We need our own suction cup finger for the end-of-arm tools that moulding shops hang on their take-out robots. Those shops change tools with every mould, and the fitter then has to aim each cup at a new part, on the robot, with one hexagon key. He needs at least 35 mm of adjustment across the rail, 60 mm in height, a full turn of swivel, and a cup that can face anywhere from straight away from the rail to square sideways. Plan on 1,500 fingers a year.

The rail exists already. It is 18 mm wide, with a groove along it that is 7.5 mm wide at the mouth, 10.5 mm inside and 7.5 mm deep, with 2 mm lips and rounded bottom corners. The shops also stock arms and cup carriers that are 14 mm round, so ours must swap with those. The vacuum hose's fitting has a male G1/8 thread. They run 60 kPa below atmosphere, and I don't want the airway under 3 mm anywhere.

It should lift 0.5 kg hanging straight off the cup, with a safety factor of two, from a flat patch 30 mm across. That patch can be 10 degrees out of square and as hot as 120 °C for a few seconds. Nothing gets painted afterwards. Robots often come in too far, so the cup has to give way by at least 15 mm, push back with no more than 12 N, and return. Once tightened, the finger must stand 14 N along the cup's axis and 8.2 N across it, and hold 2 N m in tilt and 3 N m in swivel. Keep it under 170 g, and under 220 mm along its arm in any setting. I'd like a million picks before service, and a worn cup should change by hand.

---

**What the brief comes down to**

The lift is 0.5 × 9.81 × 2 = 9.8 N of suction. The hardest structural case is both cup loads at once with everything extended: the lip then stands 97.5 mm beyond the elbow's pivot and 32 mm to its side. About the pivot that is 8.2 × 97.5 + 14 × 32 = 1,250 N mm, or 1.2 N m. The 2 and 3 N m holding torques therefore govern the joints.

**Decisions**

1. **One joint for each angle.** A ball joint looks simpler. But a 14 mm ball on an 8 mm neck tilts at most 90 − asin(4/7) = 55 degrees before the neck meets its socket, and loosening it loses both angles together. I use a slide across the rail, a round shank that slides and turns, and a hinged elbow.

2. **A slotted tongue across the rail.** Two slots, 10 mm apart, take M5 screws into one nut in the groove. The screws can stand from about 19 to 61 mm from the shank, which gives 42 mm of reach. The tongue is 20 × 6 mm, and the slots leave 9.4 mm of metal. The two cup loads combine to 16.2 N, and the pivot stands up to 102 mm from the screws, so the moment there is at most 16.2 × 102 + 1,250 = 2,900 N mm: 2,900 / (9.4 × 6² / 6) = 51 MPa, against about 275 MPa for 6061-T6. A stainless plate keeps the screw heads from digging into the slot edges.

3. **A 14 mm pinch bore for the shank.** A set screw would raise burrs on a shank that has to slide. Instead, a slit beside the bore frees a jaw, and an M5 screw draws it onto the shank. The boss is 12 mm high on an 81.5 mm shank, so 69.5 mm of height is left. At 0.9 N m the grip is estimated at 4.7 N m, still to be tested. The jaw is only 3 mm thick beside the bore and would stay bent at 3.5 N m.

4. **A half lap at the elbow.** A fork would split the 14 mm head into three layers of about 4.7 mm, with little depth for a thread. With a half lap, a 7 mm ear lies against a 9 mm tapped lug, and one M5 screw is both pivot and lock. At 3.5 N m it pulls 3.5 / (0.2 × 0.005) = 3,500 N. With friction of 0.15 at a mean radius of 5.2 mm, it holds 2.7 N m. The stem stands 32 mm from the pivot. At 17 mm it would still clear the shank by 3 mm, but with the arm low and the cup straight ahead, port and hose fitting would strike the bracket. The head of the bracket's pinch screw reaches 21.8 mm from the shank's axis, and a hose fitting with a 14 mm hexagon needs 8.1 mm more, which leaves 2.1 mm. The longer clamp costs 10 g.

5. **The give is a spring inside a smooth sleeve.** A spring outside would leave its solid length, about 9 mm, between hexagon and sleeve, and would catch flash. Inside, the sleeve stays a plain 14 mm carrier that fits the shops' other clamps. The stroke is 20 mm. The spring has 0.75 mm wire, 9.5 working coils and a rate of 0.28 N/mm. From 45 mm free it is fitted at 32.2 mm, so it pushes 12.8 × 0.28 = 3.6 N with the stem out and 32.8 × 0.28 = 9.2 N with it in.

6. **Air goes through the rod.** A bore of at least 3.5 mm runs from the rear port to the cup, so no seal has to slide. Two acetal bushes guide the 7.92 mm rod. The front one carries 8.2 × 103 / 37.4 = 23 N from the side load, or 0.8 MPa.

7. **Hexagons that pass the clamp.** Rod and rear port are 12 mm across flats and 13.7 mm over their rounded corners, so the finished suspension slides through the 14 mm bore. At 13 mm across flats the corners would not pass. The price is a wall of only about 1 mm round the G1/8 threads, still to be proved at a hose fitting's 7 N m.

8. **A silicone cup of one and a half folds.** A flat cup cannot follow a face 10 degrees out of square. Silicone stays soft at 120 °C, and unpainted parts tolerate it. The lip is 24 mm. If it flattens as far as its 15 mm step, 177 mm² × 0.06 MPa = 10.6 N remains.

9. **Aluminium for the load path.** A steel shank alone would add 14,000 mm³ × 5.15 g/cm³ = 72 g and break the mass limit.

**Making 1,500 a year**

- Bracket, elbow clamp: milled from 6061-T6 bar, slit last so that the bores are cut round, then anodised. A casting would still need its bores, threads and slits cut.
- Elbow shank: turned, then its head is milled.
- Sleeve: turned, with the outside and both bush seats in one chucking.
- Rod, rear port, cup fitting: turned from hexagon bar, so the flats need no milling. The rod is hard anodised for sliding.
- Bushes: turned acetal.
- Washer plate: laser cut from 1.5 mm stainless sheet.
- Profile nut: milled free-cutting steel, zinc plated.
- Spring: coiled from spring-hard stainless wire and stress-relieved.
- Cup: moulded in a split cavity over a core. The mould parts behind the contact face, so no flash line crosses the seal.
- Bought: five M5 socket screws with ribbed washers, two O-rings, a shim and a DIN 7993 A8 snap ring.

**Assembly and service**

1. Fit plate, washers, mounting screws and nut loosely to the bracket. The nut enters the groove from the rail's end.
2. Push in the shank and fit its pinch screw.
3. Lay the lug against the ear and fit the pivot screw.
4. Put the front bush, snap ring, shim and greased spring on the rod.
5. Drop the rear bush into the sleeve, pass the rod through, and press the front bush home with the rod's hexagon.
6. Add the O-ring and the rear port, with low-strength thread lock, at 4 N m.
7. Slide the suspension into the clamp, rear end first, and fit that pinch screw.
8. Screw in the cup fitting with its O-ring and push on the cup.
9. Aim the cup, tighten, connect the hose and test for leaks. The hose needs slack for the 20 mm stroke; there are no cables.

For service the port unscrews cold. The rod then draws the front bush out by its snap ring, which frees the spring and the rear bush; the front bush comes off the rod once the ring is removed.

**Check against the brief**

- Reach 35 mm: met, 42 mm on the 18 mm rail.
- Height 60 mm: met, 69.5 mm.
- Full swivel: met where the stem is set clear of bracket and rail, since the round shank turns without a stop. Missed for a low cup that faces straight ahead, because its port strikes the tongue. Turning the bracket round would reach the rest, if the shops accept it as asked under tilt.
- Tilt, straight ahead to square: met at any height for a cup that leans over the rail or along it, since port and hose fitting then hang past the bracket's free end or one of its sides. Missed for a low cup that leans towards that free end, because its port comes over the tongue. Facing straight ahead and pushed fully in, the port ends 61 mm behind the pivot. Over the tongue the pivot must stand higher than that by the hose fitting and any screw head beneath, and it reaches 79 mm; sliding the sleeve forward wins back up to 14 mm. Lower down, such a cup needs the bracket turned round, with the shank on the rail's other side: can the shops accept that, which must be settled before release?
- One key: met, 4 mm. Its weakness is two torques: 3.5 N m on three screws and 0.9 N m on the pinch screws. Above 1.5 N m the jaws of bracket and elbow clamp can stay bent, so both must be thickened to bear 3.5 N m before release. On a low cup that faces nearly straight ahead, port and hose fitting can also hang right before the bracket's pinch screw and keep the key out. The elbow must then be tilted aside while that screw is tightened, and aimed last.
- Rail, 14 mm tooling and G1/8: met in size, with a 10 mm nut in the 10.5 mm groove, 14 mm bores, 13.96 mm shank and sleeve, and 8 mm of thread. The port's sealing land is only 1 mm wide, so the hose fitting needs a captive O-ring; the shops must be asked whether theirs has one.
- Airway 3 mm: met, 3.5 mm.
- Lift 0.5 kg with a factor of two: to be tested. The calculation gives 10.6 N against 9.8 N, but only if the lip flattens no further than its step. On an upright face, with friction of 0.5, the same factor allows only 0.27 kg.
- Patch 30 mm: met, 25 mm over the fold.
- 10 degrees out of square, 120 °C: to be tested.
- Give 15 mm, push 12 N: met on a straight push, 20 mm and 9.2 N; bush friction and return under side load are to be tested.
- Loads of 14 and 8.2 N: met in the tongue for bending, at 51 MPa; its twist under a load along the rail must still be worked out, and the two pinch joints and the cup's hold on its barb are to be tested.
- Tilt 2 N m: to be tested. The calculated 2.7 N m rests on a friction of 0.15, which oil could lower. Swivel 3 N m: to be tested.
- Mass 170 g: met, 145 g estimated.
- Length 220 mm: met, about 198 mm at the longest setting.
- A million picks: to be tested. The spring's fatigue margin over the full stroke is estimated at only 1.1.
- Cup changed by hand: to be tested, since its 5.3 mm neck must stretch over the 7.5 mm barb.

Neither sleeve nor shank has a stop against leaving its clamp. Each must fill the bore before the screw is tightened, and needs limit marks, which aren't in the model yet.

design.py (build123d, millimetres) builds the pieces and their assembly, and ends with product, the parts list, where each made piece names the folder of its shop programs. Its other words: bodies: what moves as one, the first standing still; joins: how the copies of a body hold; joints: a tree, each at 0 in the pose drawn; after: joints that move first; holds_by: the pair that keeps a setting, or hand, or load; flexible: thin and springy; stops: copies that meet at the end of a range; springs: their two ends; order: each copy with the way it comes from, and how far; show: about six seconds of the product at work; stands: false if it is held, hung or bolted down; mounted: what a wall, door or bench holds; comes_out: pulls right out; part_of: the larger machine; limbs: a latch, tab or flap that bends as part of its piece; yearly: how many are made in a year; spec: the ratings, loads, sizes and flows of such a product; turn: leaves its place by turning; tools: tool points with their payload; tolerances: datums, sizes and fits that matter, by piece.

FILE: design.py
"""Suction cup finger for an end-of-arm tool: slotted shaft clamp, elbow arm, spring suspension and bellows cup."""
import math

from build123d import *


# Socket screws ISO 4762 M5, on ribbed lock washers. Mounting and pivot screws take 3.5 N m;
# the two pinch screws take 0.9 N m, which holds the shank to 4.7 N m; both jaws stay elastic to 1.5 N m
M5, M5_PITCH, M5_DRILL, M5_CLEAR = 5, 0.8, 4.2, 5.5
HEAD_D, HEAD_H, HEAD_EDGE, KEY, KEY_DEPTH, TIP_CHAMFER = 8.5, 5, 0.6, 4, 2.75, 0.6
KNURLS, KNURL_DEPTH, KNURL_MARGIN, KEY_MOUTH = 40, 0.15, 0.8, 4.8
MOUNT_SCREW_L, CLAMP_SCREW_L = 14, 16  # the mounting screws' length allows for the lips of the host's profile
BRACKET_SCREW_L = 14
WASHER_D, WASHER_BORE, WASHER_T = 9, 5.3, 0.6
WASHER_RIBS, RIB_GAP, RIB_L, RIB_DEPTH = 30, 0.35, 0.8, 0.25

# Shared by the two pinch clamps
BORE = 14  # H8, for the 14 mm shanks and bodies of end-of-arm tooling
BORE_PLAY = 0.04
SLIT = 1.2
EDGE, FINE_EDGE, BROKEN_EDGE, LEAD_IN = 0.3, 0.2, 0.1, 0.5

# Bracket: origin on the bore's axis, in the top face
TONGUE_TIP, TONGUE_W, TONGUE_T = -68, 20, 6
BOSS_START, BOSS_END, BOSS_SIDE, BOSS_H = -10, 10, -15.5, 12
BLEND_R = -BOSS_SIDE - TONGUE_W / 2
CORNER_R = 0.5
SLOT_W, SLOT_PITCH, SLOT_START, SLOT_END = 5.3, 10, -61, -19
SLOT_YS = (SLOT_PITCH / 2, -SLOT_PITCH / 2)
BRACKET_SLIT_X, BRACKET_SCREW_Y = 4.8, -11
# The blind thread is full to the screw's length; the tap's lead and room for chips lie beyond
BRACKET_THREAD_DEPTH = BRACKET_SCREW_L + 3.5 * M5_PITCH
BRACKET_DRILL_DEPTH = BRACKET_THREAD_DEPTH + 1.5 * M5_PITCH

# Washer plate, and the nut for the round-bottomed groove of a tooling profile
PLATE_L, PLATE_W, PLATE_T, PLATE_R = 20, 12, 1.5, 1
NUT_L, NUT_W, NUT_H, NUT_R = 20, 10, 5.2, 4
NUT_RIB_W, NUT_RIB_H = 7, 0.7

# Elbow shank: origin in the middle of its lower end
SHANK_D, SHANK_L = BORE - BORE_PLAY, 81.5
EAR_W, LEDGE_T, PIVOT_H = 14, 2, 9.5
PIVOT_Z = SHANK_L + PIVOT_H
PIVOT_HOLE, CENTRE_D = 5.2, 3

# Elbow clamp: origin on the pivot, in the lap face
CLAMP_W, CLAMP_H, CLAMP_CHAMFER = 18, 14, 0.6
# The stem stands far enough out for port and hose fitting to hang past the bracket and its pinch screw
LAP_X, STEM_X, PINCH_X, NOSE_X = 7.5, 32, 43.5, 42

# Both ports are G1/8 to ISO 228, with a full thread 8 deep and a run-out beyond it
G18, G18_PITCH, G18_DRILL = 9.73, 0.907, 8.8
G18_DEPTH, G18_DRILL_DEPTH = 8, 9.4

# Both O-rings sit in a thread's neck, and seal in a bore at the mouth of the other piece
ORING_CORD, GLAND_H, GLAND_L = 1, 0.8, 1.5

# Sleeve and bushes: origin in the sleeve's rear face
SLEEVE_D, SLEEVE_L = BORE - BORE_PLAY, 41  # the length is over the front bush's flange
FLANGE_T, FRONT_FLANGE_D, REAR_FLANGE_D = 0.8, 13.8, 11.2
SLEEVE_END = SLEEVE_L - FLANGE_T
CHAMBER_D, REAR_WALL = 11.4, 2.4
FRONT_SEAT_D, FRONT_SEAT_L, FRONT_BUSH_L = 11.6, 4.2, 4.6
BUSH_GRIP, FRONT_BUSH_BORE = 0.09, 8.1  # pressing the front bush in closes its bore by the grip, to the rod's guide size
RING_ROOM_D, RING_ROOM_L = 9.3, 0.8
REAR_SEAT_D, BUSH_PLAY, REAR_BUSH_L = 10, 0.03, 3

# Spring: 0.28 N/mm, 3.6 N with the stem out and 9.1 N with it in; the wire then bears 240 and 620 MPa, under a third of its strength
STROKE = 20
SPRING_WIRE, SPRING_D, SPRING_COILS, SPRING_FREE, SPRING_FITTED = 0.75, 10.9, 9.5, 45, 32.2
SPRING_SEAT = REAR_WALL + FLANGE_T
SPRING_TOP = SPRING_SEAT + SPRING_FITTED

# The spring pushes the rod through a shim and a snap ring DIN 7993 A8
SHIM_D, SHIM_T = 11, 0.5
RING_WIRE, RING_GAP, RING_GROOVE_D, RING_GROOVE_R = 0.8, 2, 7.2, 0.5
RING_Z = SPRING_TOP + SHIM_T + RING_WIRE / 2

# Rod: origin in the rear port's front face
ROD_GUIDE, ROD_PLAY = 8, 0.08
ROD_D = ROD_GUIDE - ROD_PLAY
HEX_AF, HEX_FACE_D, HEX_CORNER_R, FRONT_HEX_L = 12, 12.4, 0.5, 12
FRONT_HEX_Z = SLEEVE_L + STROKE
ROD_TOP = FRONT_HEX_Z + FRONT_HEX_L
# The stud is M8 x 0.75. Its nose seats in the rear port at 4 N m; its neck bears 8.7 N m, more than a G1/8 fitting's 7
STUD, STUD_PITCH, STUD_DRILL, STUD_L = 8, 0.75, 7.25, 5.5
STUD_NECK_D, STUD_NOSE_D, STUD_NOSE_L = 7, 6.9, 1.1
STUD_SEAL_BORE, STUD_SEAL_DEPTH = STUD_NECK_D + 2 * GLAND_H, EDGE + GLAND_L
STUD_END = -STUD_SEAL_DEPTH - STUD_L
ROD_END = STUD_END - STUD_NOSE_L
AIR_D, FRONT_AIR_D, AIR_STEP, ROD_CENTRE_D = 3.5, 4, 30, 4.1

# Rear port: origin in the face that meets the sleeve
PORT_L = 20

# Cup fitting: origin in the face that seats on the rod
FITTING_AF, FITTING_FACE_D, FITTING_HEX_H, COLLAR_D, COLLAR_H = 14, 14.4, 4.5, 12, 2.5
FITTING_H = COLLAR_H + FITTING_HEX_H
FITTING_THREAD_L, THREAD_CHAMFER, NECK_D = 7, 0.7, 8.4
SEAL_BORE = NECK_D + 2 * GLAND_H
POST_D, POST_L, BARB_D, BARB_LAND, BARB_TIP_D, BARB_L = 6, 6, 7.5, 0.5, 5, 3
ORING_BORE = 8

# Bellows cup of one and a half folds: origin in the end of its neck
CUP_H, LIP_D, LIP_T, LIP_LAND, LIP_R = 24.5, 24, 0.9, 0.8, 0.4
CUP_NECK_D, CUP_NECK_R = 10.8, 1
FOLD_D, FOLD_Z, FOLD_R, FOLD_SLOPE = 25, 15, 1.9, 33
THROAT_D, THROAT_R = 10, 1.5
LIP_STEP_D, LIP_STEP = 15, 0.4
SEAM_W, SEAM_H = 0.3, 0.1
CUP_WALL, CUP_STRETCH = 0.9, 0.7
# Each bend of the wall is rounded off from the apex in which its two cones would meet
SINE, RISE = math.sin(math.radians(FOLD_SLOPE)), math.tan(math.radians(FOLD_SLOPE))
FOLD_APEX = FOLD_D / 2 + FOLD_R * (1 / SINE - 1)
THROAT_APEX = THROAT_D / 2 - THROAT_R * (1 / SINE - 1)
WALL_ACROSS = CUP_WALL / SINE
THROAT_Z = FOLD_Z + (FOLD_APEX - WALL_ACROSS - THROAT_APEX) * RISE

# The finger as it is set
BRACKET_Z, MOUNT_X = 54.5, -39.5
SWIVEL, ELBOW, SLEEVE_FRONT = -5, 29, 20
ROD_CLOCK, PORT_CLOCK, FITTING_CLOCK, CUP_CLOCK = 22, 0, 32, 20

BRACKET_AT = Pos(0, 0, BRACKET_Z)
SHANK_AT = Rot(0, 0, SWIVEL)
CLAMP_AT = SHANK_AT * Pos(0, 0, PIVOT_Z) * Rot(0, -ELBOW, 0)
STEM_AT = CLAMP_AT * Pos(STEM_X, 0, SLEEVE_FRONT - SLEEVE_L)
FITTING_AT = STEM_AT * Pos(0, 0, ROD_TOP)
CUP_AT = FITTING_AT * Pos(0, 0, FITTING_H)

ON_Z = (Align.CENTER, Align.CENTER, Align.MIN)
UNDER_Z = (Align.CENTER, Align.CENTER, Align.MAX)


def half_section(corners):
    """The section of a round piece, from corners (radius, z) or (radius, z, fillet)."""
    with BuildSketch(Plane.XZ) as section:
        Polygon(*[corner[:2] for corner in corners], align=None)
        for r, z, radius in (corner for corner in corners if len(corner) == 3):
            fillet(section.vertices().sort_by_distance((r, z, 0))[0], radius)
    return section.sketch


def drill_point(d):
    """Height of the cone that a 140 degree drill leaves."""
    return d / 2 * math.tan(math.radians(20))


def hexagon(af, z0, z1, face_d):
    """A length of hexagon bar whose corners are chamfered at 30 degrees, down to face_d."""
    drop = (af - face_d / 2) * math.tan(math.radians(30))
    with BuildPart() as bar:
        with BuildSketch(Plane.XY.offset(z0)) as section:
            RegularPolygon(af / 2, 6, major_radius=False)
            fillet(section.vertices(), HEX_CORNER_R)
        extrude(amount=z1 - z0)
        for z, inward in ((z0, drop), (z1, -drop)):
            revolve(half_section([(face_d / 2, z), (af, z), (af, z + inward)]), Axis.Z, mode=Mode.SUBTRACT)
    return bar.part


def rims(part, d):
    """The round edges of that diameter."""
    return part.edges().filter_by(GeomType.CIRCLE).filter_by(lambda edge: abs(2 * edge.radius - d) < 0.001)


def make_bracket():
    side = TONGUE_W / 2
    with BuildPart() as bracket:
        with BuildSketch() as outline:
            with BuildLine():
                Polyline((BOSS_START - BLEND_R, -side), (TONGUE_TIP, -side), (TONGUE_TIP, side), (BOSS_END, side), (BOSS_END, BOSS_SIDE), (BOSS_START, BOSS_SIDE))
                RadiusArc((BOSS_START, BOSS_SIDE), (BOSS_START - BLEND_R, -side), -BLEND_R)
            make_face()
            ends = outline.vertices().group_by(Axis.X)
            fillet(ends[0] + ends[-1], CORNER_R)
            with Locations(*[((SLOT_START + SLOT_END) / 2, y) for y in SLOT_YS]):
                SlotCenterToCenter(SLOT_END - SLOT_START, SLOT_W, mode=Mode.SUBTRACT)
        extrude(amount=-BOSS_H)
        chamfer(bracket.faces().sort_by(Axis.Z)[-1].edges(), EDGE)
        # The underside steps up to the tongue, which lies on the profile
        with Locations((BOSS_START, 0, -TONGUE_T)):
            Box(-TONGUE_TIP, 2 * TONGUE_W, BOSS_H, align=(Align.MAX, Align.CENTER, Align.MAX), mode=Mode.SUBTRACT)
        Hole(BORE / 2)
        chamfer(rims(bracket, BORE), EDGE)
        # The pinch screw passes the jaw and is tapped into the boss
        with Locations(Plane.YZ.offset(BOSS_END)):
            with Locations((BRACKET_SCREW_Y, -BOSS_H / 2)):
                CounterSinkHole(M5_CLEAR / 2, M5_CLEAR / 2 + FINE_EDGE, BOSS_END - BRACKET_SLIT_X, 90)
                Hole(M5 / 2, BRACKET_THREAD_DEPTH)
                Hole(M5_DRILL / 2, BRACKET_DRILL_DEPTH)
        with Locations((BRACKET_SLIT_X, 0, 0)):
            Box(SLIT, TONGUE_W, 3 * BOSS_H, align=(Align.CENTER, Align.MAX, Align.CENTER), mode=Mode.SUBTRACT)
    return bracket.part


def make_washer_plate():
    with BuildPart() as plate:
        with BuildSketch():
            RectangleRounded(PLATE_W, PLATE_L, PLATE_R)
            with Locations(*[(0, y) for y in SLOT_YS]):
                Circle(M5_CLEAR / 2, mode=Mode.SUBTRACT)
        extrude(amount=PLATE_T)
    return plate.part


def make_profile_nut():
    with BuildPart() as nut:
        with BuildSketch(Plane.XZ) as section:
            with Locations((0, -NUT_RIB_H)):
                Rectangle(NUT_W, NUT_H - NUT_RIB_H, align=(Align.CENTER, Align.MAX))
            fillet(section.vertices().group_by(Axis.Y)[0], NUT_R)
            Rectangle(NUT_RIB_W, NUT_RIB_H, align=(Align.CENTER, Align.MAX))
        extrude(amount=NUT_L / 2, both=True)
        # One nut takes both screws
        with Locations(*[(0, y) for y in SLOT_YS]):
            CounterSinkHole(M5 / 2, M5 / 2 + FINE_EDGE, counter_sink_angle=90)
    return nut.part


def make_elbow_shank():
    with BuildPart() as shank:
        with BuildSketch(Plane.XZ):
            with Locations((0, SHANK_L)):
                Rectangle(EAR_W, PIVOT_H, align=(Align.CENTER, Align.MIN))
            with Locations((0, PIVOT_Z)):
                Circle(EAR_W / 2)
                Circle(PIVOT_HOLE / 2, mode=Mode.SUBTRACT)
        extrude(amount=EAR_W / 2, both=True)
        chamfer(shank.faces().sort_by(Axis.Y)[0].edges().sort_by(Axis.Z)[1:], FINE_EDGE)
        # Half lap: the ear stays, and a ledge under the clamp's lug
        with Locations((0, 0, SHANK_L + LEDGE_T)):
            Box(2 * EAR_W, EAR_W, 2 * EAR_W, align=(Align.CENTER, Align.MIN, Align.MIN), mode=Mode.SUBTRACT)
        Cylinder(SHANK_D / 2, SHANK_L, align=ON_Z)
        chamfer(shank.edges().sort_by(Axis.Z)[0], LEAD_IN)
        # 60 degree centre for the tailstock
        Cone(CENTRE_D / 2, 0, CENTRE_D / 2 / math.tan(math.radians(30)), align=ON_Z, mode=Mode.SUBTRACT)
    return shank.part


def make_elbow_clamp():
    with BuildPart() as clamp:
        with BuildSketch(Plane.XZ):
            with Locations((NOSE_X / 2, 0)):
                SlotCenterToCenter(NOSE_X, CLAMP_H)
        extrude(amount=CLAMP_W / 2, both=True)
        chamfer(clamp.faces().sort_by(Axis.Y)[0].edges(), CLAMP_CHAMFER)
        chamfer(clamp.faces().sort_by(Axis.Y)[-1].edges(), EDGE)
        # Half lap: the lug stays
        with Locations((LAP_X, 0, 0)):
            Box(2 * CLAMP_H, CLAMP_W, 2 * CLAMP_H, align=(Align.MAX, Align.MAX, Align.CENTER), mode=Mode.SUBTRACT)
        with Locations((STEM_X, 0, 0)):
            Hole(BORE / 2)
        chamfer(rims(clamp, BORE).sort_by_distance((STEM_X, 0, CLAMP_H))[0], EDGE)
        # The lug and the far jaw are tapped through
        with Locations(Plane.XZ):
            CounterSinkHole(M5 / 2, M5 / 2 + FINE_EDGE, counter_sink_angle=90)
        with Locations(Plane.XZ.offset(CLAMP_W / 2)):
            with Locations((PINCH_X, 0)):
                CounterSinkHole(M5_CLEAR / 2, M5_CLEAR / 2 + FINE_EDGE, CLAMP_W / 2, 90)
                Hole(M5 / 2)
        with Locations((STEM_X, 0, 0)):
            Box(2 * CLAMP_H, SLIT, 2 * CLAMP_H, align=(Align.MIN, Align.CENTER, Align.CENTER), mode=Mode.SUBTRACT)
    return clamp.part


def make_sleeve():
    with BuildPart() as sleeve:
        Cylinder(SLEEVE_D / 2, SLEEVE_END, align=ON_Z)
        chamfer(rims(sleeve, SLEEVE_D).sort_by(Axis.Z)[-1], BROKEN_EDGE)
        chamfer(rims(sleeve, SLEEVE_D).sort_by(Axis.Z)[0], EDGE)
        # Seat of the front bush, spring chamber and seat of the rear bush
        with Locations((0, 0, SLEEVE_END)):
            Hole(FRONT_SEAT_D / 2, FRONT_SEAT_L)
            Hole(CHAMBER_D / 2, SLEEVE_END - REAR_WALL)
            Hole(REAR_SEAT_D / 2)
        chamfer(rims(sleeve, FRONT_SEAT_D).sort_by(Axis.Z)[-1], EDGE)
    return sleeve.part


def flanged_bush(d, bore, length, flange_d):
    """A plain bush standing on its slim end, with lead-ins for its seat and for the rod."""
    with BuildPart() as bush:
        Cylinder(d / 2, length - FLANGE_T, align=ON_Z)
        chamfer(bush.edges().sort_by(Axis.Z)[0], EDGE)
        with Locations((0, 0, length)):
            Cylinder(flange_d / 2, FLANGE_T, align=UNDER_Z)
        Hole(bore / 2)
        chamfer(rims(bush, bore).sort_by(Axis.Z)[-1], EDGE)
    return bush.part


def make_front_bush():
    with BuildPart() as bush:
        # The flange is the suspension's black end face, and the stop for the rod's hexagon
        add(flanged_bush(FRONT_SEAT_D + BUSH_GRIP, FRONT_BUSH_BORE, FRONT_BUSH_L, FRONT_FLANGE_D))
        chamfer(rims(bush, FRONT_FLANGE_D).sort_by(Axis.Z)[-1], FINE_EDGE)
        # Room for the snap ring, by which the rod also draws the bush out for service
        Cylinder(RING_ROOM_D / 2, RING_ROOM_L, align=ON_Z, mode=Mode.SUBTRACT)
    return bush.part


def make_rear_bush():
    # The spring sits on the flange and keeps it on the sleeve's shoulder
    return flanged_bush(REAR_SEAT_D - BUSH_PLAY, ROD_GUIDE, REAR_BUSH_L, REAR_FLANGE_D)


def make_spring():
    with BuildPart() as spring:
        Cylinder(SPRING_D / 2, SPRING_FITTED, align=ON_Z)
        Hole(SPRING_D / 2 - SPRING_WIRE)
    return spring.part


def make_spring_shim():
    with BuildPart() as shim:
        Cylinder(SHIM_D / 2, SHIM_T, align=ON_Z)
        Hole(ROD_GUIDE / 2)
    return shim.part


def make_snap_ring():
    gap = math.degrees(2 * math.asin(RING_GAP / ROD_GUIDE))
    with BuildPart() as ring:
        Torus(ROD_GUIDE / 2, RING_WIRE / 2, major_angle=360 - gap, rotation=(0, 0, gap / 2))
    return ring.part


def make_rod():
    floor, flank = ROD_TOP - G18_DRILL_DEPTH, (STUD - STUD_NOSE_D) / 2
    with BuildPart() as rod:
        add(hexagon(HEX_AF, FRONT_HEX_Z, ROD_TOP, HEX_FACE_D))
        with Locations((0, 0, FRONT_HEX_Z)):
            Cylinder(ROD_D / 2, FRONT_HEX_Z + EDGE, align=UNDER_Z)
        chamfer(rims(rod, ROD_D).sort_by(Axis.Z)[0], BROKEN_EDGE)
        # Nose, thread and the O-ring's neck for the rear port
        revolve(half_section([(0, ROD_END), (STUD_NOSE_D / 2, ROD_END), (STUD_NOSE_D / 2, STUD_END), (STUD / 2, STUD_END + flank), (STUD / 2, -STUD_SEAL_DEPTH),
                              (STUD_NECK_D / 2, -STUD_SEAL_DEPTH), (STUD_NECK_D / 2, -EDGE), (0, -EDGE)]), Axis.Z)
        # Groove for the snap ring
        with Locations((0, 0, RING_Z)):
            Torus(RING_GROOVE_D / 2 + RING_GROOVE_R, RING_GROOVE_R, mode=Mode.SUBTRACT)
        # G1/8 port with the O-ring's bore at its mouth, and the air passage, which is drilled from both ends
        with Locations((0, 0, ROD_TOP)):
            Hole(AIR_D / 2)
            Hole(FRONT_AIR_D / 2, ROD_TOP - AIR_STEP)
            Hole(G18_DRILL / 2, G18_DRILL_DEPTH)
            Hole(G18 / 2, G18_DEPTH)
            Hole(SEAL_BORE / 2, GLAND_L)
        with Locations((0, 0, floor)):
            Cone(0, G18_DRILL / 2, drill_point(G18_DRILL), align=UNDER_Z, mode=Mode.SUBTRACT)
        chamfer(rims(rod, SEAL_BORE).sort_by(Axis.Z)[-1], EDGE)
        # 60 degree centre for the tailstock
        with Locations((0, 0, ROD_END)):
            Cone(ROD_CENTRE_D / 2, 0, ROD_CENTRE_D / 2 / math.tan(math.radians(30)), align=ON_Z, mode=Mode.SUBTRACT)
    return rod.part


def make_rear_port():
    with BuildPart() as port:
        add(hexagon(HEX_AF, -PORT_L, 0, HEX_FACE_D))
        # The O-ring's bore, the thread for the rod's stud, and a flat floor on which its nose seats
        CounterSinkHole(STUD_SEAL_BORE / 2, STUD_SEAL_BORE / 2 + EDGE, STUD_SEAL_DEPTH, 90)
        Hole(STUD / 2, -STUD_END)
        Hole(STUD_DRILL / 2, -ROD_END)
        Hole(AIR_D / 2)
        # G1/8 for the hose's fitting, whose ring seals on the end face
        with Locations(Plane.YX.offset(PORT_L)):
            CounterSinkHole(G18 / 2, G18 / 2 + BROKEN_EDGE, G18_DEPTH, 90)
            Hole(G18_DRILL / 2, G18_DRILL_DEPTH)
    return port.part


def make_cup_fitting():
    barb = FITTING_H + POST_L
    with BuildPart() as fitting:
        add(hexagon(FITTING_AF, COLLAR_H, FITTING_H, FITTING_FACE_D))
        Cylinder(COLLAR_D / 2, COLLAR_H, align=ON_Z)
        # G1/8 stud, whose neck carries the O-ring
        revolve(half_section([(0, -FITTING_THREAD_L), (G18 / 2 - THREAD_CHAMFER, -FITTING_THREAD_L), (G18 / 2, THREAD_CHAMFER - FITTING_THREAD_L),
                              (G18 / 2, -GLAND_L), (NECK_D / 2, -GLAND_L), (NECK_D / 2, 0), (0, 0)]), Axis.Z)
        # Barb for the cup
        revolve(half_section([(0, FITTING_H), (POST_D / 2, FITTING_H), (POST_D / 2, barb), (BARB_D / 2, barb), (BARB_D / 2, barb + BARB_LAND),
                              (BARB_TIP_D / 2, barb + BARB_L), (0, barb + BARB_L)]), Axis.Z)
        Hole(AIR_D / 2)
    return fitting.part


def cup_outside():
    """Corners of the cup's outer skin, from the neck to the lip."""
    neck = CUP_NECK_D / 2
    return [(neck, 0), (neck, FOLD_Z - (FOLD_APEX - neck) * RISE, CUP_NECK_R), (FOLD_APEX, FOLD_Z, FOLD_R),
            (THROAT_APEX + WALL_ACROSS, THROAT_Z, THROAT_R - CUP_WALL), (LIP_D / 2, CUP_H - LIP_T, LIP_R), (LIP_D / 2, CUP_H, LIP_R)]


def cup_inside():
    """Corners of the cup's inner skin, from the neck to the lip. The neck is moulded small and stretched over the barb."""
    grip, room, fold = (POST_D - CUP_STRETCH) / 2, BARB_D / 2, FOLD_APEX - WALL_ACROSS
    step, lip = LIP_STEP_D / 2, LIP_D / 2 - LIP_LAND
    step_z = THROAT_Z + (CUP_H - THROAT_Z) * (step - THROAT_APEX) / (lip - THROAT_APEX)
    return [(grip, 0), (grip, POST_L), (room, POST_L), (room, FOLD_Z - (fold - room) * RISE, CUP_NECK_R), (fold, FOLD_Z, FOLD_R - CUP_WALL),
            (THROAT_APEX, THROAT_Z, THROAT_R), (step, step_z), (step + LIP_STEP, step_z), (lip, CUP_H)]


def cup_seam():
    """The fine rib that the mould's two halves leave along neck and fold; it runs out in the throat."""
    skin = cup_outside()[:4]
    raised = [(skin[0][0] + SEAM_H, 0), (skin[1][0] + SEAM_H, skin[1][1] - SEAM_H / 2, CUP_NECK_R), (FOLD_APEX + SEAM_H / SINE, FOLD_Z, FOLD_R + SEAM_H),
              (skin[3][0] + SEAM_H / SINE, THROAT_Z)]
    with BuildPart() as seam:
        revolve(half_section([(0, 0), *raised, (0, THROAT_Z)]), Axis.Z)
        Box(SEAM_W, 2 * FOLD_D, 2 * CUP_H, mode=Mode.INTERSECT)
    return seam.part


def cup_body():
    """What the mould's cavity holds, before the core hollows it."""
    with BuildPart() as body:
        revolve(half_section([(0, 0), *cup_outside(), (0, CUP_H)]), Axis.Z)
        add(cup_seam())
    return body.part


def make_suction_cup():
    with BuildPart() as cup:
        add(cup_body())
        revolve(half_section([(0, 0), *cup_inside(), (0, CUP_H)]), Axis.Z, mode=Mode.SUBTRACT)
    return cup.part


def o_ring(neck_d):
    with BuildPart() as ring:
        Torus((neck_d + GLAND_H) / 2, ORING_CORD / 2)
    return ring.part


def make_o_ring():
    return o_ring(NECK_D)


def make_port_o_ring():
    return o_ring(STUD_NECK_D)


def socket_screw(length):
    with BuildPart() as screw:
        Cylinder(HEAD_D / 2, HEAD_H, align=ON_Z)
        fillet(screw.edges().sort_by(Axis.Z)[-1], HEAD_EDGE)
        Cylinder(M5 / 2, length, align=UNDER_Z)
        chamfer(screw.edges().sort_by(Axis.Z)[0], TIP_CHAMFER)
        with BuildSketch(Plane.XY.offset(HEAD_H)):
            RegularPolygon(KEY / 2, 6, major_radius=False)
        extrude(amount=-KEY_DEPTH, mode=Mode.SUBTRACT)
        with Locations((0, 0, HEAD_H)):
            Cone(0, KEY_MOUTH / 2, KEY_MOUTH / 2, align=UNDER_Z, mode=Mode.SUBTRACT)
        # Straight knurl
        with BuildSketch(Plane.XY.offset(KNURL_MARGIN)):
            with PolarLocations(HEAD_D / 2, KNURLS):
                RegularPolygon(KNURL_DEPTH, 4)
        extrude(amount=HEAD_H - 2 * KNURL_MARGIN, mode=Mode.SUBTRACT)
    return screw.part


def make_mounting_screw():
    return socket_screw(MOUNT_SCREW_L)


def make_clamp_screw():
    return socket_screw(CLAMP_SCREW_L)


def make_bracket_screw():
    return socket_screw(BRACKET_SCREW_L)


def make_lock_washer():
    with BuildPart() as washer:
        Cylinder(WASHER_D / 2, WASHER_T, align=ON_Z)
        Hole(WASHER_BORE / 2)
        with BuildSketch(Plane.XY.offset(WASHER_T)):
            with PolarLocations(WASHER_D / 2, WASHER_RIBS):
                Rectangle(2 * RIB_L, RIB_GAP)
        extrude(amount=-RIB_DEPTH, mode=Mode.SUBTRACT)
    return washer.part


if __name__ == "__main__":
    mounts = [Pos(MOUNT_X, y, BRACKET_Z + PLATE_T) for y in SLOT_YS]
    jaw = BRACKET_AT * Pos(BOSS_END, BRACKET_SCREW_Y, -BOSS_H / 2) * Rot(0, 90, 0)
    seats = [SHANK_AT * Pos(0, -EAR_W / 2, PIVOT_Z) * Rot(90, 0, 0),
             CLAMP_AT * Pos(PINCH_X, -CLAMP_W / 2, 0) * Rot(90, 0, 0)]
    on_washer = Pos(0, 0, WASHER_T)
    mounting_screw, clamp_screw, lock_washer = make_mounting_screw(), make_clamp_screw(), make_lock_washer()
    assembly = Compound(children=[
        BRACKET_AT * make_bracket(),  # Bracket-1
        Pos(MOUNT_X, 0, BRACKET_Z) * make_washer_plate(),  # Washer plate-1
        Pos(MOUNT_X, 0, BRACKET_Z - TONGUE_T) * make_profile_nut(),  # Profile nut-1
        SHANK_AT * make_elbow_shank(),  # Elbow shank-1
        CLAMP_AT * make_elbow_clamp(),  # Elbow clamp-1
        STEM_AT * make_sleeve(),  # Sleeve-1
        STEM_AT * Pos(0, 0, SLEEVE_L - FRONT_BUSH_L) * make_front_bush(),  # Front bush-1
        STEM_AT * Pos(0, 0, SPRING_SEAT - REAR_BUSH_L) * make_rear_bush(),  # Rear bush-1
        STEM_AT * Pos(0, 0, SPRING_SEAT) * make_spring(),  # Spring-1
        STEM_AT * Pos(0, 0, SPRING_TOP) * make_spring_shim(),  # Spring shim-1
        STEM_AT * Pos(0, 0, RING_Z) * make_snap_ring(),  # Snap ring-1
        STEM_AT * Rot(0, 0, ROD_CLOCK) * make_rod(),  # Rod-1
        STEM_AT * Pos(0, 0, GLAND_L / 2 - STUD_SEAL_DEPTH) * make_port_o_ring(),  # Port O-ring-1
        STEM_AT * Rot(0, 0, PORT_CLOCK) * make_rear_port(),  # Rear port-1
        FITTING_AT * Pos(0, 0, -GLAND_L / 2) * make_o_ring(),  # O-ring-1
        FITTING_AT * Rot(0, 0, FITTING_CLOCK) * make_cup_fitting(),  # Cup fitting-1
        CUP_AT * Rot(0, 0, CUP_CLOCK) * make_suction_cup(),  # Suction cup-1
        *[place * on_washer * mounting_screw for place in mounts],  # Mounting screw
        jaw * on_washer * make_bracket_screw(),  # Bracket screw-1
        *[place * on_washer * clamp_screw for place in seats],  # Clamp screw
        *[place * lock_washer for place in [*mounts, jaw, *seats]],  # Lock washer
    ])


def point(place, x=0, y=0, z=0):
    return list((place * Pos(x, y, z)).position)


def way(place, x=0, y=0, z=0):
    return list((place * Pos(x, y, z)).position - place.position)


def thread(male, d, pitch, z0, z1):
    return {"male": male, "d": d, "pitch": pitch, "from": [0, 0, z0], "to": [0, 0, z1]}


def fit(d, z, size, **more):
    """A round face about the piece's z axis."""
    return {"at": [0, 0, z], "d": d, "size": size, **more}


def face(r, z, place, **more):
    """A plane face square to the piece's z axis."""
    return {"at": [r, 0, z], "place": place, **more}


ALUMINIUM, GENERAL, FINE = "aluminium 6061-T6", "ISO 2768-mK", "ISO 2768-fH"
SPRING_STEEL = "stainless steel 304"
UP, DOWN, END = [0, 0, 1], [0, 0, -1], [1, 0, 0]
FRONT, REAR = way(STEM_AT, z=1), way(STEM_AT, z=-1)
NEAR, FAR = way(SHANK_AT, y=-1), way(SHANK_AT, y=1)
SLOT_PLAY = (SLOT_W - M5) / 2
# The bracket slides from one end of its slots to the other
REACH = [MOUNT_X - SLOT_END - SLOT_PLAY, MOUNT_X - SLOT_START + SLOT_PLAY]
# The shank sinks until its head meets the boss, and rises until its end is flush with the boss; beyond that it pulls out
HEIGHT = [BRACKET_Z - SHANK_L, BRACKET_Z - BOSS_H]
# From straight, the elbow turns 94 degrees either way, until the lug meets the ledge
STRAIGHT = 90 - ELBOW
ELBOW_TURN = [STRAIGHT - 94, STRAIGHT + 94]
# The sleeve is held only while it fills the clamp, from -12 to 14, and has no stop there;
# the range is its loosened travel, back to the cup fitting or out forward
SLEEVE_SLIDE = [CLAMP_H / 2 - SLEEVE_FRONT - STROKE - FRONT_HEX_L - COLLAR_H, SLEEVE_L - SLEEVE_FRONT + PORT_L + CLAMP_H / 2 + 1]

product = {
    "name": "Suction cup gripper finger on a slotted shaft clamp",
    "yearly": 1500,
    "pieces": {
        "Bracket": {"folder": "bracket", "material": ALUMINIUM, "finish": "anodised aluminium"},
        "Washer plate": {"folder": "washer_plate", "material": "stainless steel 304", "finish": "stainless steel"},
        "Profile nut": {"folder": "profile_nut", "material": "free-cutting steel 11SMnPb30", "finish": "zinc steel"},
        "Elbow shank": {"folder": "elbow_shank", "material": ALUMINIUM, "finish": "anodised aluminium"},
        "Elbow clamp": {"folder": "elbow_clamp", "material": ALUMINIUM, "finish": "anodised aluminium"},
        "Sleeve": {"folder": "sleeve", "material": ALUMINIUM, "finish": "black anodised"},
        "Front bush": {"folder": "front_bush", "material": "acetal (POM)", "finish": "black plastic"},
        "Rear bush": {"folder": "rear_bush", "material": "acetal (POM)", "finish": "black plastic"},
        "Spring": {"folder": "spring", "material": SPRING_STEEL, "finish": "stainless steel"},
        "Rod": {"folder": "rod", "material": ALUMINIUM, "finish": "hard anodised aluminium",
                "threads": [thread(True, STUD, STUD_PITCH, -STUD_SEAL_DEPTH, STUD_END), thread(False, G18, G18_PITCH, ROD_TOP - GLAND_L, ROD_TOP - G18_DEPTH)]},
        "Rear port": {"folder": "rear_port", "material": ALUMINIUM, "finish": "anodised aluminium",
                      "threads": [thread(False, STUD, STUD_PITCH, -STUD_SEAL_DEPTH, STUD_END), thread(False, G18, G18_PITCH, -PORT_L, G18_DEPTH - PORT_L)]},
        "Cup fitting": {"folder": "cup_fitting", "material": ALUMINIUM, "finish": "bright anodised aluminium",
                        "threads": [thread(True, G18, G18_PITCH, -GLAND_L, -FITTING_THREAD_L)]},
        "Suction cup": {"folder": "suction_cup", "material": "silicone", "finish": "#1c46a8 rubber"},
        "O-ring": {"bought": f"ORING {ORING_BORE}x{ORING_CORD}", "material": "rubber NBR"},
        "Port O-ring": {"bought": f"ORING {STUD_NECK_D}x{ORING_CORD}", "material": "rubber NBR"},
        "Spring shim": {"bought": f"shim washer {ROD_GUIDE} x {SHIM_D} x {SHIM_T}", "material": "stainless steel 304", "finish": "stainless steel", "grams": 0.18},
        "Snap ring": {"bought": "round wire snap ring DIN 7993 A8, on a shaft 8, wire 0.8", "material": "spring steel", "finish": "steel, oiled", "grams": 0.09, "flexible": True},
        "Bracket screw": {"bought": f"ISO4762 M5x{BRACKET_SCREW_L}", "finish": "stainless steel"},
        "Mounting screw": {"bought": f"ISO4762 M5x{MOUNT_SCREW_L}", "finish": "stainless steel"},
        "Clamp screw": {"bought": f"ISO4762 M5x{CLAMP_SCREW_L}", "finish": "stainless steel"},
        "Lock washer": {"bought": f"ribbed safety lock washer S5, {WASHER_BORE} x {WASHER_D} x {WASHER_T}", "material": "stainless spring steel 301", "finish": "stainless steel", "grams": 0.2},
    },
    "bodies": {
        "mount": ["Profile nut-1", "Washer plate-1", "Mounting screw-1", "Mounting screw-2", "Lock washer-1", "Lock washer-2"],
        "bracket": ["Bracket-1", "Bracket screw-1", "Lock washer-3"],
        "shank": ["Elbow shank-1"],
        "clamp": ["Elbow clamp-1", "Clamp screw-1", "Lock washer-4", "Clamp screw-2", "Lock washer-5"],
        "sleeve": ["Sleeve-1", "Front bush-1", "Rear bush-1", "Spring-1"],
        "stem": ["Rod-1", "Snap ring-1", "Spring shim-1", "Port O-ring-1", "Rear port-1", "O-ring-1", "Cup fitting-1", "Suction cup-1"],
    },
    "joins": [["Front bush-1", "Sleeve-1", "press"], ["Snap ring-1", "Rod-1", "snap"], ["Suction cup-1", "Cup fitting-1", "snap"]],
    "joints": [
        {"name": "reach", "type": "slide", "on": "mount", "moves": "bracket", "at": [MOUNT_X, 0, BRACKET_Z], "axis": END, "range": REACH,
         "holds_by": ["Washer plate-1", "Bracket-1"]},
        {"name": "shank", "type": "turn-slide", "on": "bracket", "moves": "shank", "at": [0, 0, BRACKET_Z], "axis": UP,
         "range": {"slide": HEIGHT, "turn": [-180, 180]}, "comes_out": True, "holds_by": ["Bracket-1", "Elbow shank-1"]},
        {"name": "elbow", "type": "hinge", "on": "shank", "moves": "clamp", "at": point(CLAMP_AT), "axis": NEAR, "range": ELBOW_TURN,
         "after": {"shank.slide": 8, "shank.turn": -90 - SWIVEL}, "holds_by": ["Elbow shank-1", "Elbow clamp-1"]},
        {"name": "sleeve", "type": "turn-slide", "on": "clamp", "moves": "sleeve", "at": point(CLAMP_AT, x=STEM_X), "axis": FRONT,
         "range": {"slide": SLEEVE_SLIDE, "turn": [-180, 180]}, "comes_out": True, "holds_by": ["Elbow clamp-1", "Sleeve-1"]},
        {"name": "stem", "type": "turn-slide", "on": "sleeve", "moves": "stem", "at": point(STEM_AT, z=SLEEVE_L), "axis": FRONT,
         "range": {"slide": [-STROKE, 0], "turn": [-180, 180]}},
    ],
    "stops": [
        {"joint": "reach", "at": REACH[0], "between": ["Bracket-1", "Mounting screw-1"]},
        {"joint": "reach", "at": REACH[1], "between": ["Bracket-1", "Mounting screw-1"]},
        {"joint": "shank.slide", "at": HEIGHT[0], "between": ["Elbow shank-1", "Bracket-1"]},
        {"joint": "elbow", "at": ELBOW_TURN[0], "between": ["Elbow clamp-1", "Elbow shank-1"]},
        {"joint": "elbow", "at": ELBOW_TURN[1], "between": ["Elbow clamp-1", "Elbow shank-1"]},
        {"joint": "sleeve.slide", "at": SLEEVE_SLIDE[0], "between": ["Cup fitting-1", "Elbow clamp-1"]},
        {"joint": "stem.slide", "at": -STROKE, "between": ["Rod-1", "Front bush-1"]},
        {"joint": "stem.slide", "at": 0, "between": ["Rear port-1", "Sleeve-1"]},
    ],
    "springs": [{"copy": "Spring-1", "from": ["sleeve", point(STEM_AT, z=SPRING_SEAT)], "to": ["stem", point(STEM_AT, z=SPRING_TOP)]}],
    # The bellows tilts any way and also shortens by 5 to 10 mm under vacuum
    "limbs": [{"name": "bellows", "of": "Suction cup-1", "box": [[-LIP_D, -LIP_D, THROAT_Z], [LIP_D, LIP_D, CUP_H + 1]], "at": [0, 0, THROAT_Z], "axis": [0, 1, 0], "range": [-12, 12]}],
    # Nothing is driven or wired: the host robot's vacuum enters at the rear port and passes rod and fitting to the cup
    "tools": [{"on": "Suction cup-1", "at": point(CUP_AT, z=CUP_H), "payload_kg": 0.5}],
    "order": [
        {"put": ["Bracket-1"]},
        {"put": ["Washer plate-1"], "from": UP, "travel": 10},
        {"put": ["Profile nut-1"], "from": DOWN, "travel": 10},
        {"put": ["Lock washer-1", "Lock washer-2"], "from": UP, "travel": 10},
        {"put": ["Mounting screw-1", "Mounting screw-2"], "from": UP, "travel": 20},
        {"put": ["Elbow shank-1"], "from": UP, "travel": 65},
        {"put": ["Lock washer-3"], "from": END, "travel": 10},
        {"put": ["Bracket screw-1"], "from": END, "travel": 20},
        {"put": ["Elbow clamp-1"], "from": FAR, "travel": 25},
        {"put": ["Lock washer-4"], "from": NEAR, "travel": 10},
        {"put": ["Clamp screw-1"], "from": NEAR, "travel": 20},
        {"group": "rod", "steps": [
            {"put": ["Rod-1"]},
            {"put": ["Front bush-1"], "from": REAR, "travel": 55},
            {"put": ["Snap ring-1"], "from": REAR, "travel": 50},
            {"put": ["Spring shim-1"], "from": REAR, "travel": 50},
            {"put": ["Spring-1"], "from": REAR, "travel": 50}]},
        {"group": "suspension", "steps": [
            {"put": ["Sleeve-1"]},
            {"put": ["Rear bush-1"], "from": FRONT, "travel": 45},
            # Rod and spring go in greased, and the rod's hexagon presses the front bush home
            {"put": ["@rod"], "from": FRONT, "travel": 55},
            {"put": ["Port O-ring-1"], "from": REAR, "travel": 12},
            # A smear of low-strength thread lock, which the O-ring keeps from the guide; the port unscrews cold for service
            {"put": ["Rear port-1"], "from": REAR, "travel": 15}]},
        {"put": ["@suspension"], "from": FRONT, "travel": 55},
        {"put": ["Lock washer-5"], "from": NEAR, "travel": 10},
        {"put": ["Clamp screw-2"], "from": NEAR, "travel": 20},
        {"group": "fitting", "steps": [
            {"put": ["Cup fitting-1"]},
            {"put": ["O-ring-1"], "from": REAR, "travel": 10}]},
        {"put": ["@fitting"], "from": FRONT, "travel": 10},
        {"put": ["Suction cup-1"], "from": FRONT, "travel": 15},
    ],
    "show": [
        # The fitter sets the finger on the work
        {"move": {"reach": 18, "shank.slide": 25}, "seconds": 1},
        {"move": {"shank.turn": 50, "elbow": STRAIGHT}, "seconds": 1.2},
        {"move": {"sleeve.slide": 10, "sleeve.turn": 60}, "seconds": 0.6},
        # The cup lands and settles, the stem yields, and the spring returns it as the robot withdraws
        {"move": {"bellows": 8, "stem.slide": -5}, "seconds": 0.4},
        {"move": {"stem.slide": -STROKE, "stem.turn": 20}, "seconds": 0.7},
        {"move": {"bellows": 0, "stem.slide": 0, "stem.turn": 0}, "seconds": 0.8},
        {"move": {"reach": 0, "shank.slide": 0, "shank.turn": 0, "elbow": 0, "sleeve.slide": 0, "sleeve.turn": 0}, "seconds": 1.4},
    ],
    # Limits hold before coating. As fitted, shank and sleeve have 0.02 to 0.07 of play in their clamps,
    # the rod 0.05 to 0.15 in its bushes, and the front bush is 0.05 to 0.1 tight
    "tolerances": {
        "Bracket": {"general": GENERAL, "features": [fit(BORE, -BOSS_H / 2, "H8")]},
        "Elbow clamp": {"general": GENERAL, "features": [{"at": [STEM_X, 0, 0], "d": BORE, "size": "H8"}]},
        "Elbow shank": {"general": GENERAL, "features": [fit(SHANK_D, SHANK_L / 2, "h7"), {"at": [0, -EAR_W / 4, PIVOT_Z], "d": PIVOT_HOLE, "size": "H9"}]},
        "Sleeve": {"general": GENERAL, "datums": [[SLEEVE_D / 2 - 1, 0, 0], [SLEEVE_D / 2, 0, SLEEVE_L / 2]],
                   "features": [fit(SLEEVE_D, SLEEVE_L / 2, "h7"), fit(FRONT_SEAT_D, SLEEVE_END - FRONT_SEAT_L / 2, "H7", position=0.03),
                                fit(REAR_SEAT_D, REAR_WALL / 2, "H7", position=0.03), face(SLEEVE_D / 2 - LEAD_IN, SLEEVE_END, 0.1)]},
        "Front bush": {"general": FINE, "features": [fit(FRONT_SEAT_D + BUSH_GRIP, FRONT_BUSH_L / 2, "h8"), fit(FRONT_BUSH_BORE, FRONT_BUSH_L / 2, "H8")]},
        "Rear bush": {"general": FINE, "features": [fit(REAR_SEAT_D - BUSH_PLAY, REAR_BUSH_L / 2, "h8"), fit(ROD_GUIDE, REAR_BUSH_L / 2, "H8")]},
        "Rod": {"general": FINE, "datums": [[STUD_NOSE_D / 2 - LEAD_IN, 0, ROD_END], [ROD_D / 2, 0, SLEEVE_L]],
                "features": [fit(ROD_D, SLEEVE_L, "h8", ra=0.4), fit(ROD_D, SPRING_SEAT, "h8", ra=0.4), fit(STUD_NECK_D, GLAND_L / 2 - STUD_SEAL_DEPTH, "h9", ra=0.8),
                             fit(SEAL_BORE, ROD_TOP - GLAND_L / 2, "H9", ra=0.8)]},
        "Rear port": {"general": GENERAL, "datums": [[HEX_AF / 2 - LEAD_IN, 0, 0], [STUD_SEAL_BORE / 2, 0, -STUD_SEAL_DEPTH / 2]],
                      "features": [fit(STUD_SEAL_BORE, -STUD_SEAL_DEPTH / 2, "H9", ra=0.8), face(STUD_NOSE_D / 2 - LEAD_IN, ROD_END, 0.05),
                                   face(HEX_AF / 2 - LEAD_IN, -PORT_L, 0.2, ra=0.8)]},
        "Cup fitting": {"general": GENERAL, "features": [fit(NECK_D, -GLAND_L / 2, "h9", ra=0.8)]},
    },
    "stands": False,
    "mounted": ["Profile nut-1"],
    "part_of": "robot end-of-arm tool",
    "spec": {
        "grams": 145,
        "mates": [["Rear port-1", "G1/8"]],
        "flows": [{"of": "air", "bar": -0.6, "in": point(CUP_AT, z=THROAT_Z), "out": point(STEM_AT, z=2 - PORT_L), "bore": AIR_D}],
        "loads": [{"on": "Cup fitting-1", "newtons": 14, "way": FRONT, "at": point(CUP_AT, z=POST_L)},
                  {"on": "Cup fitting-1", "newtons": 8.2, "way": way(STEM_AT, x=1), "at": point(CUP_AT, z=POST_L)},
                  {"joint": "elbow", "newton_metres": 2}, {"joint": "shank.turn", "newton_metres": 3}],
    },
}
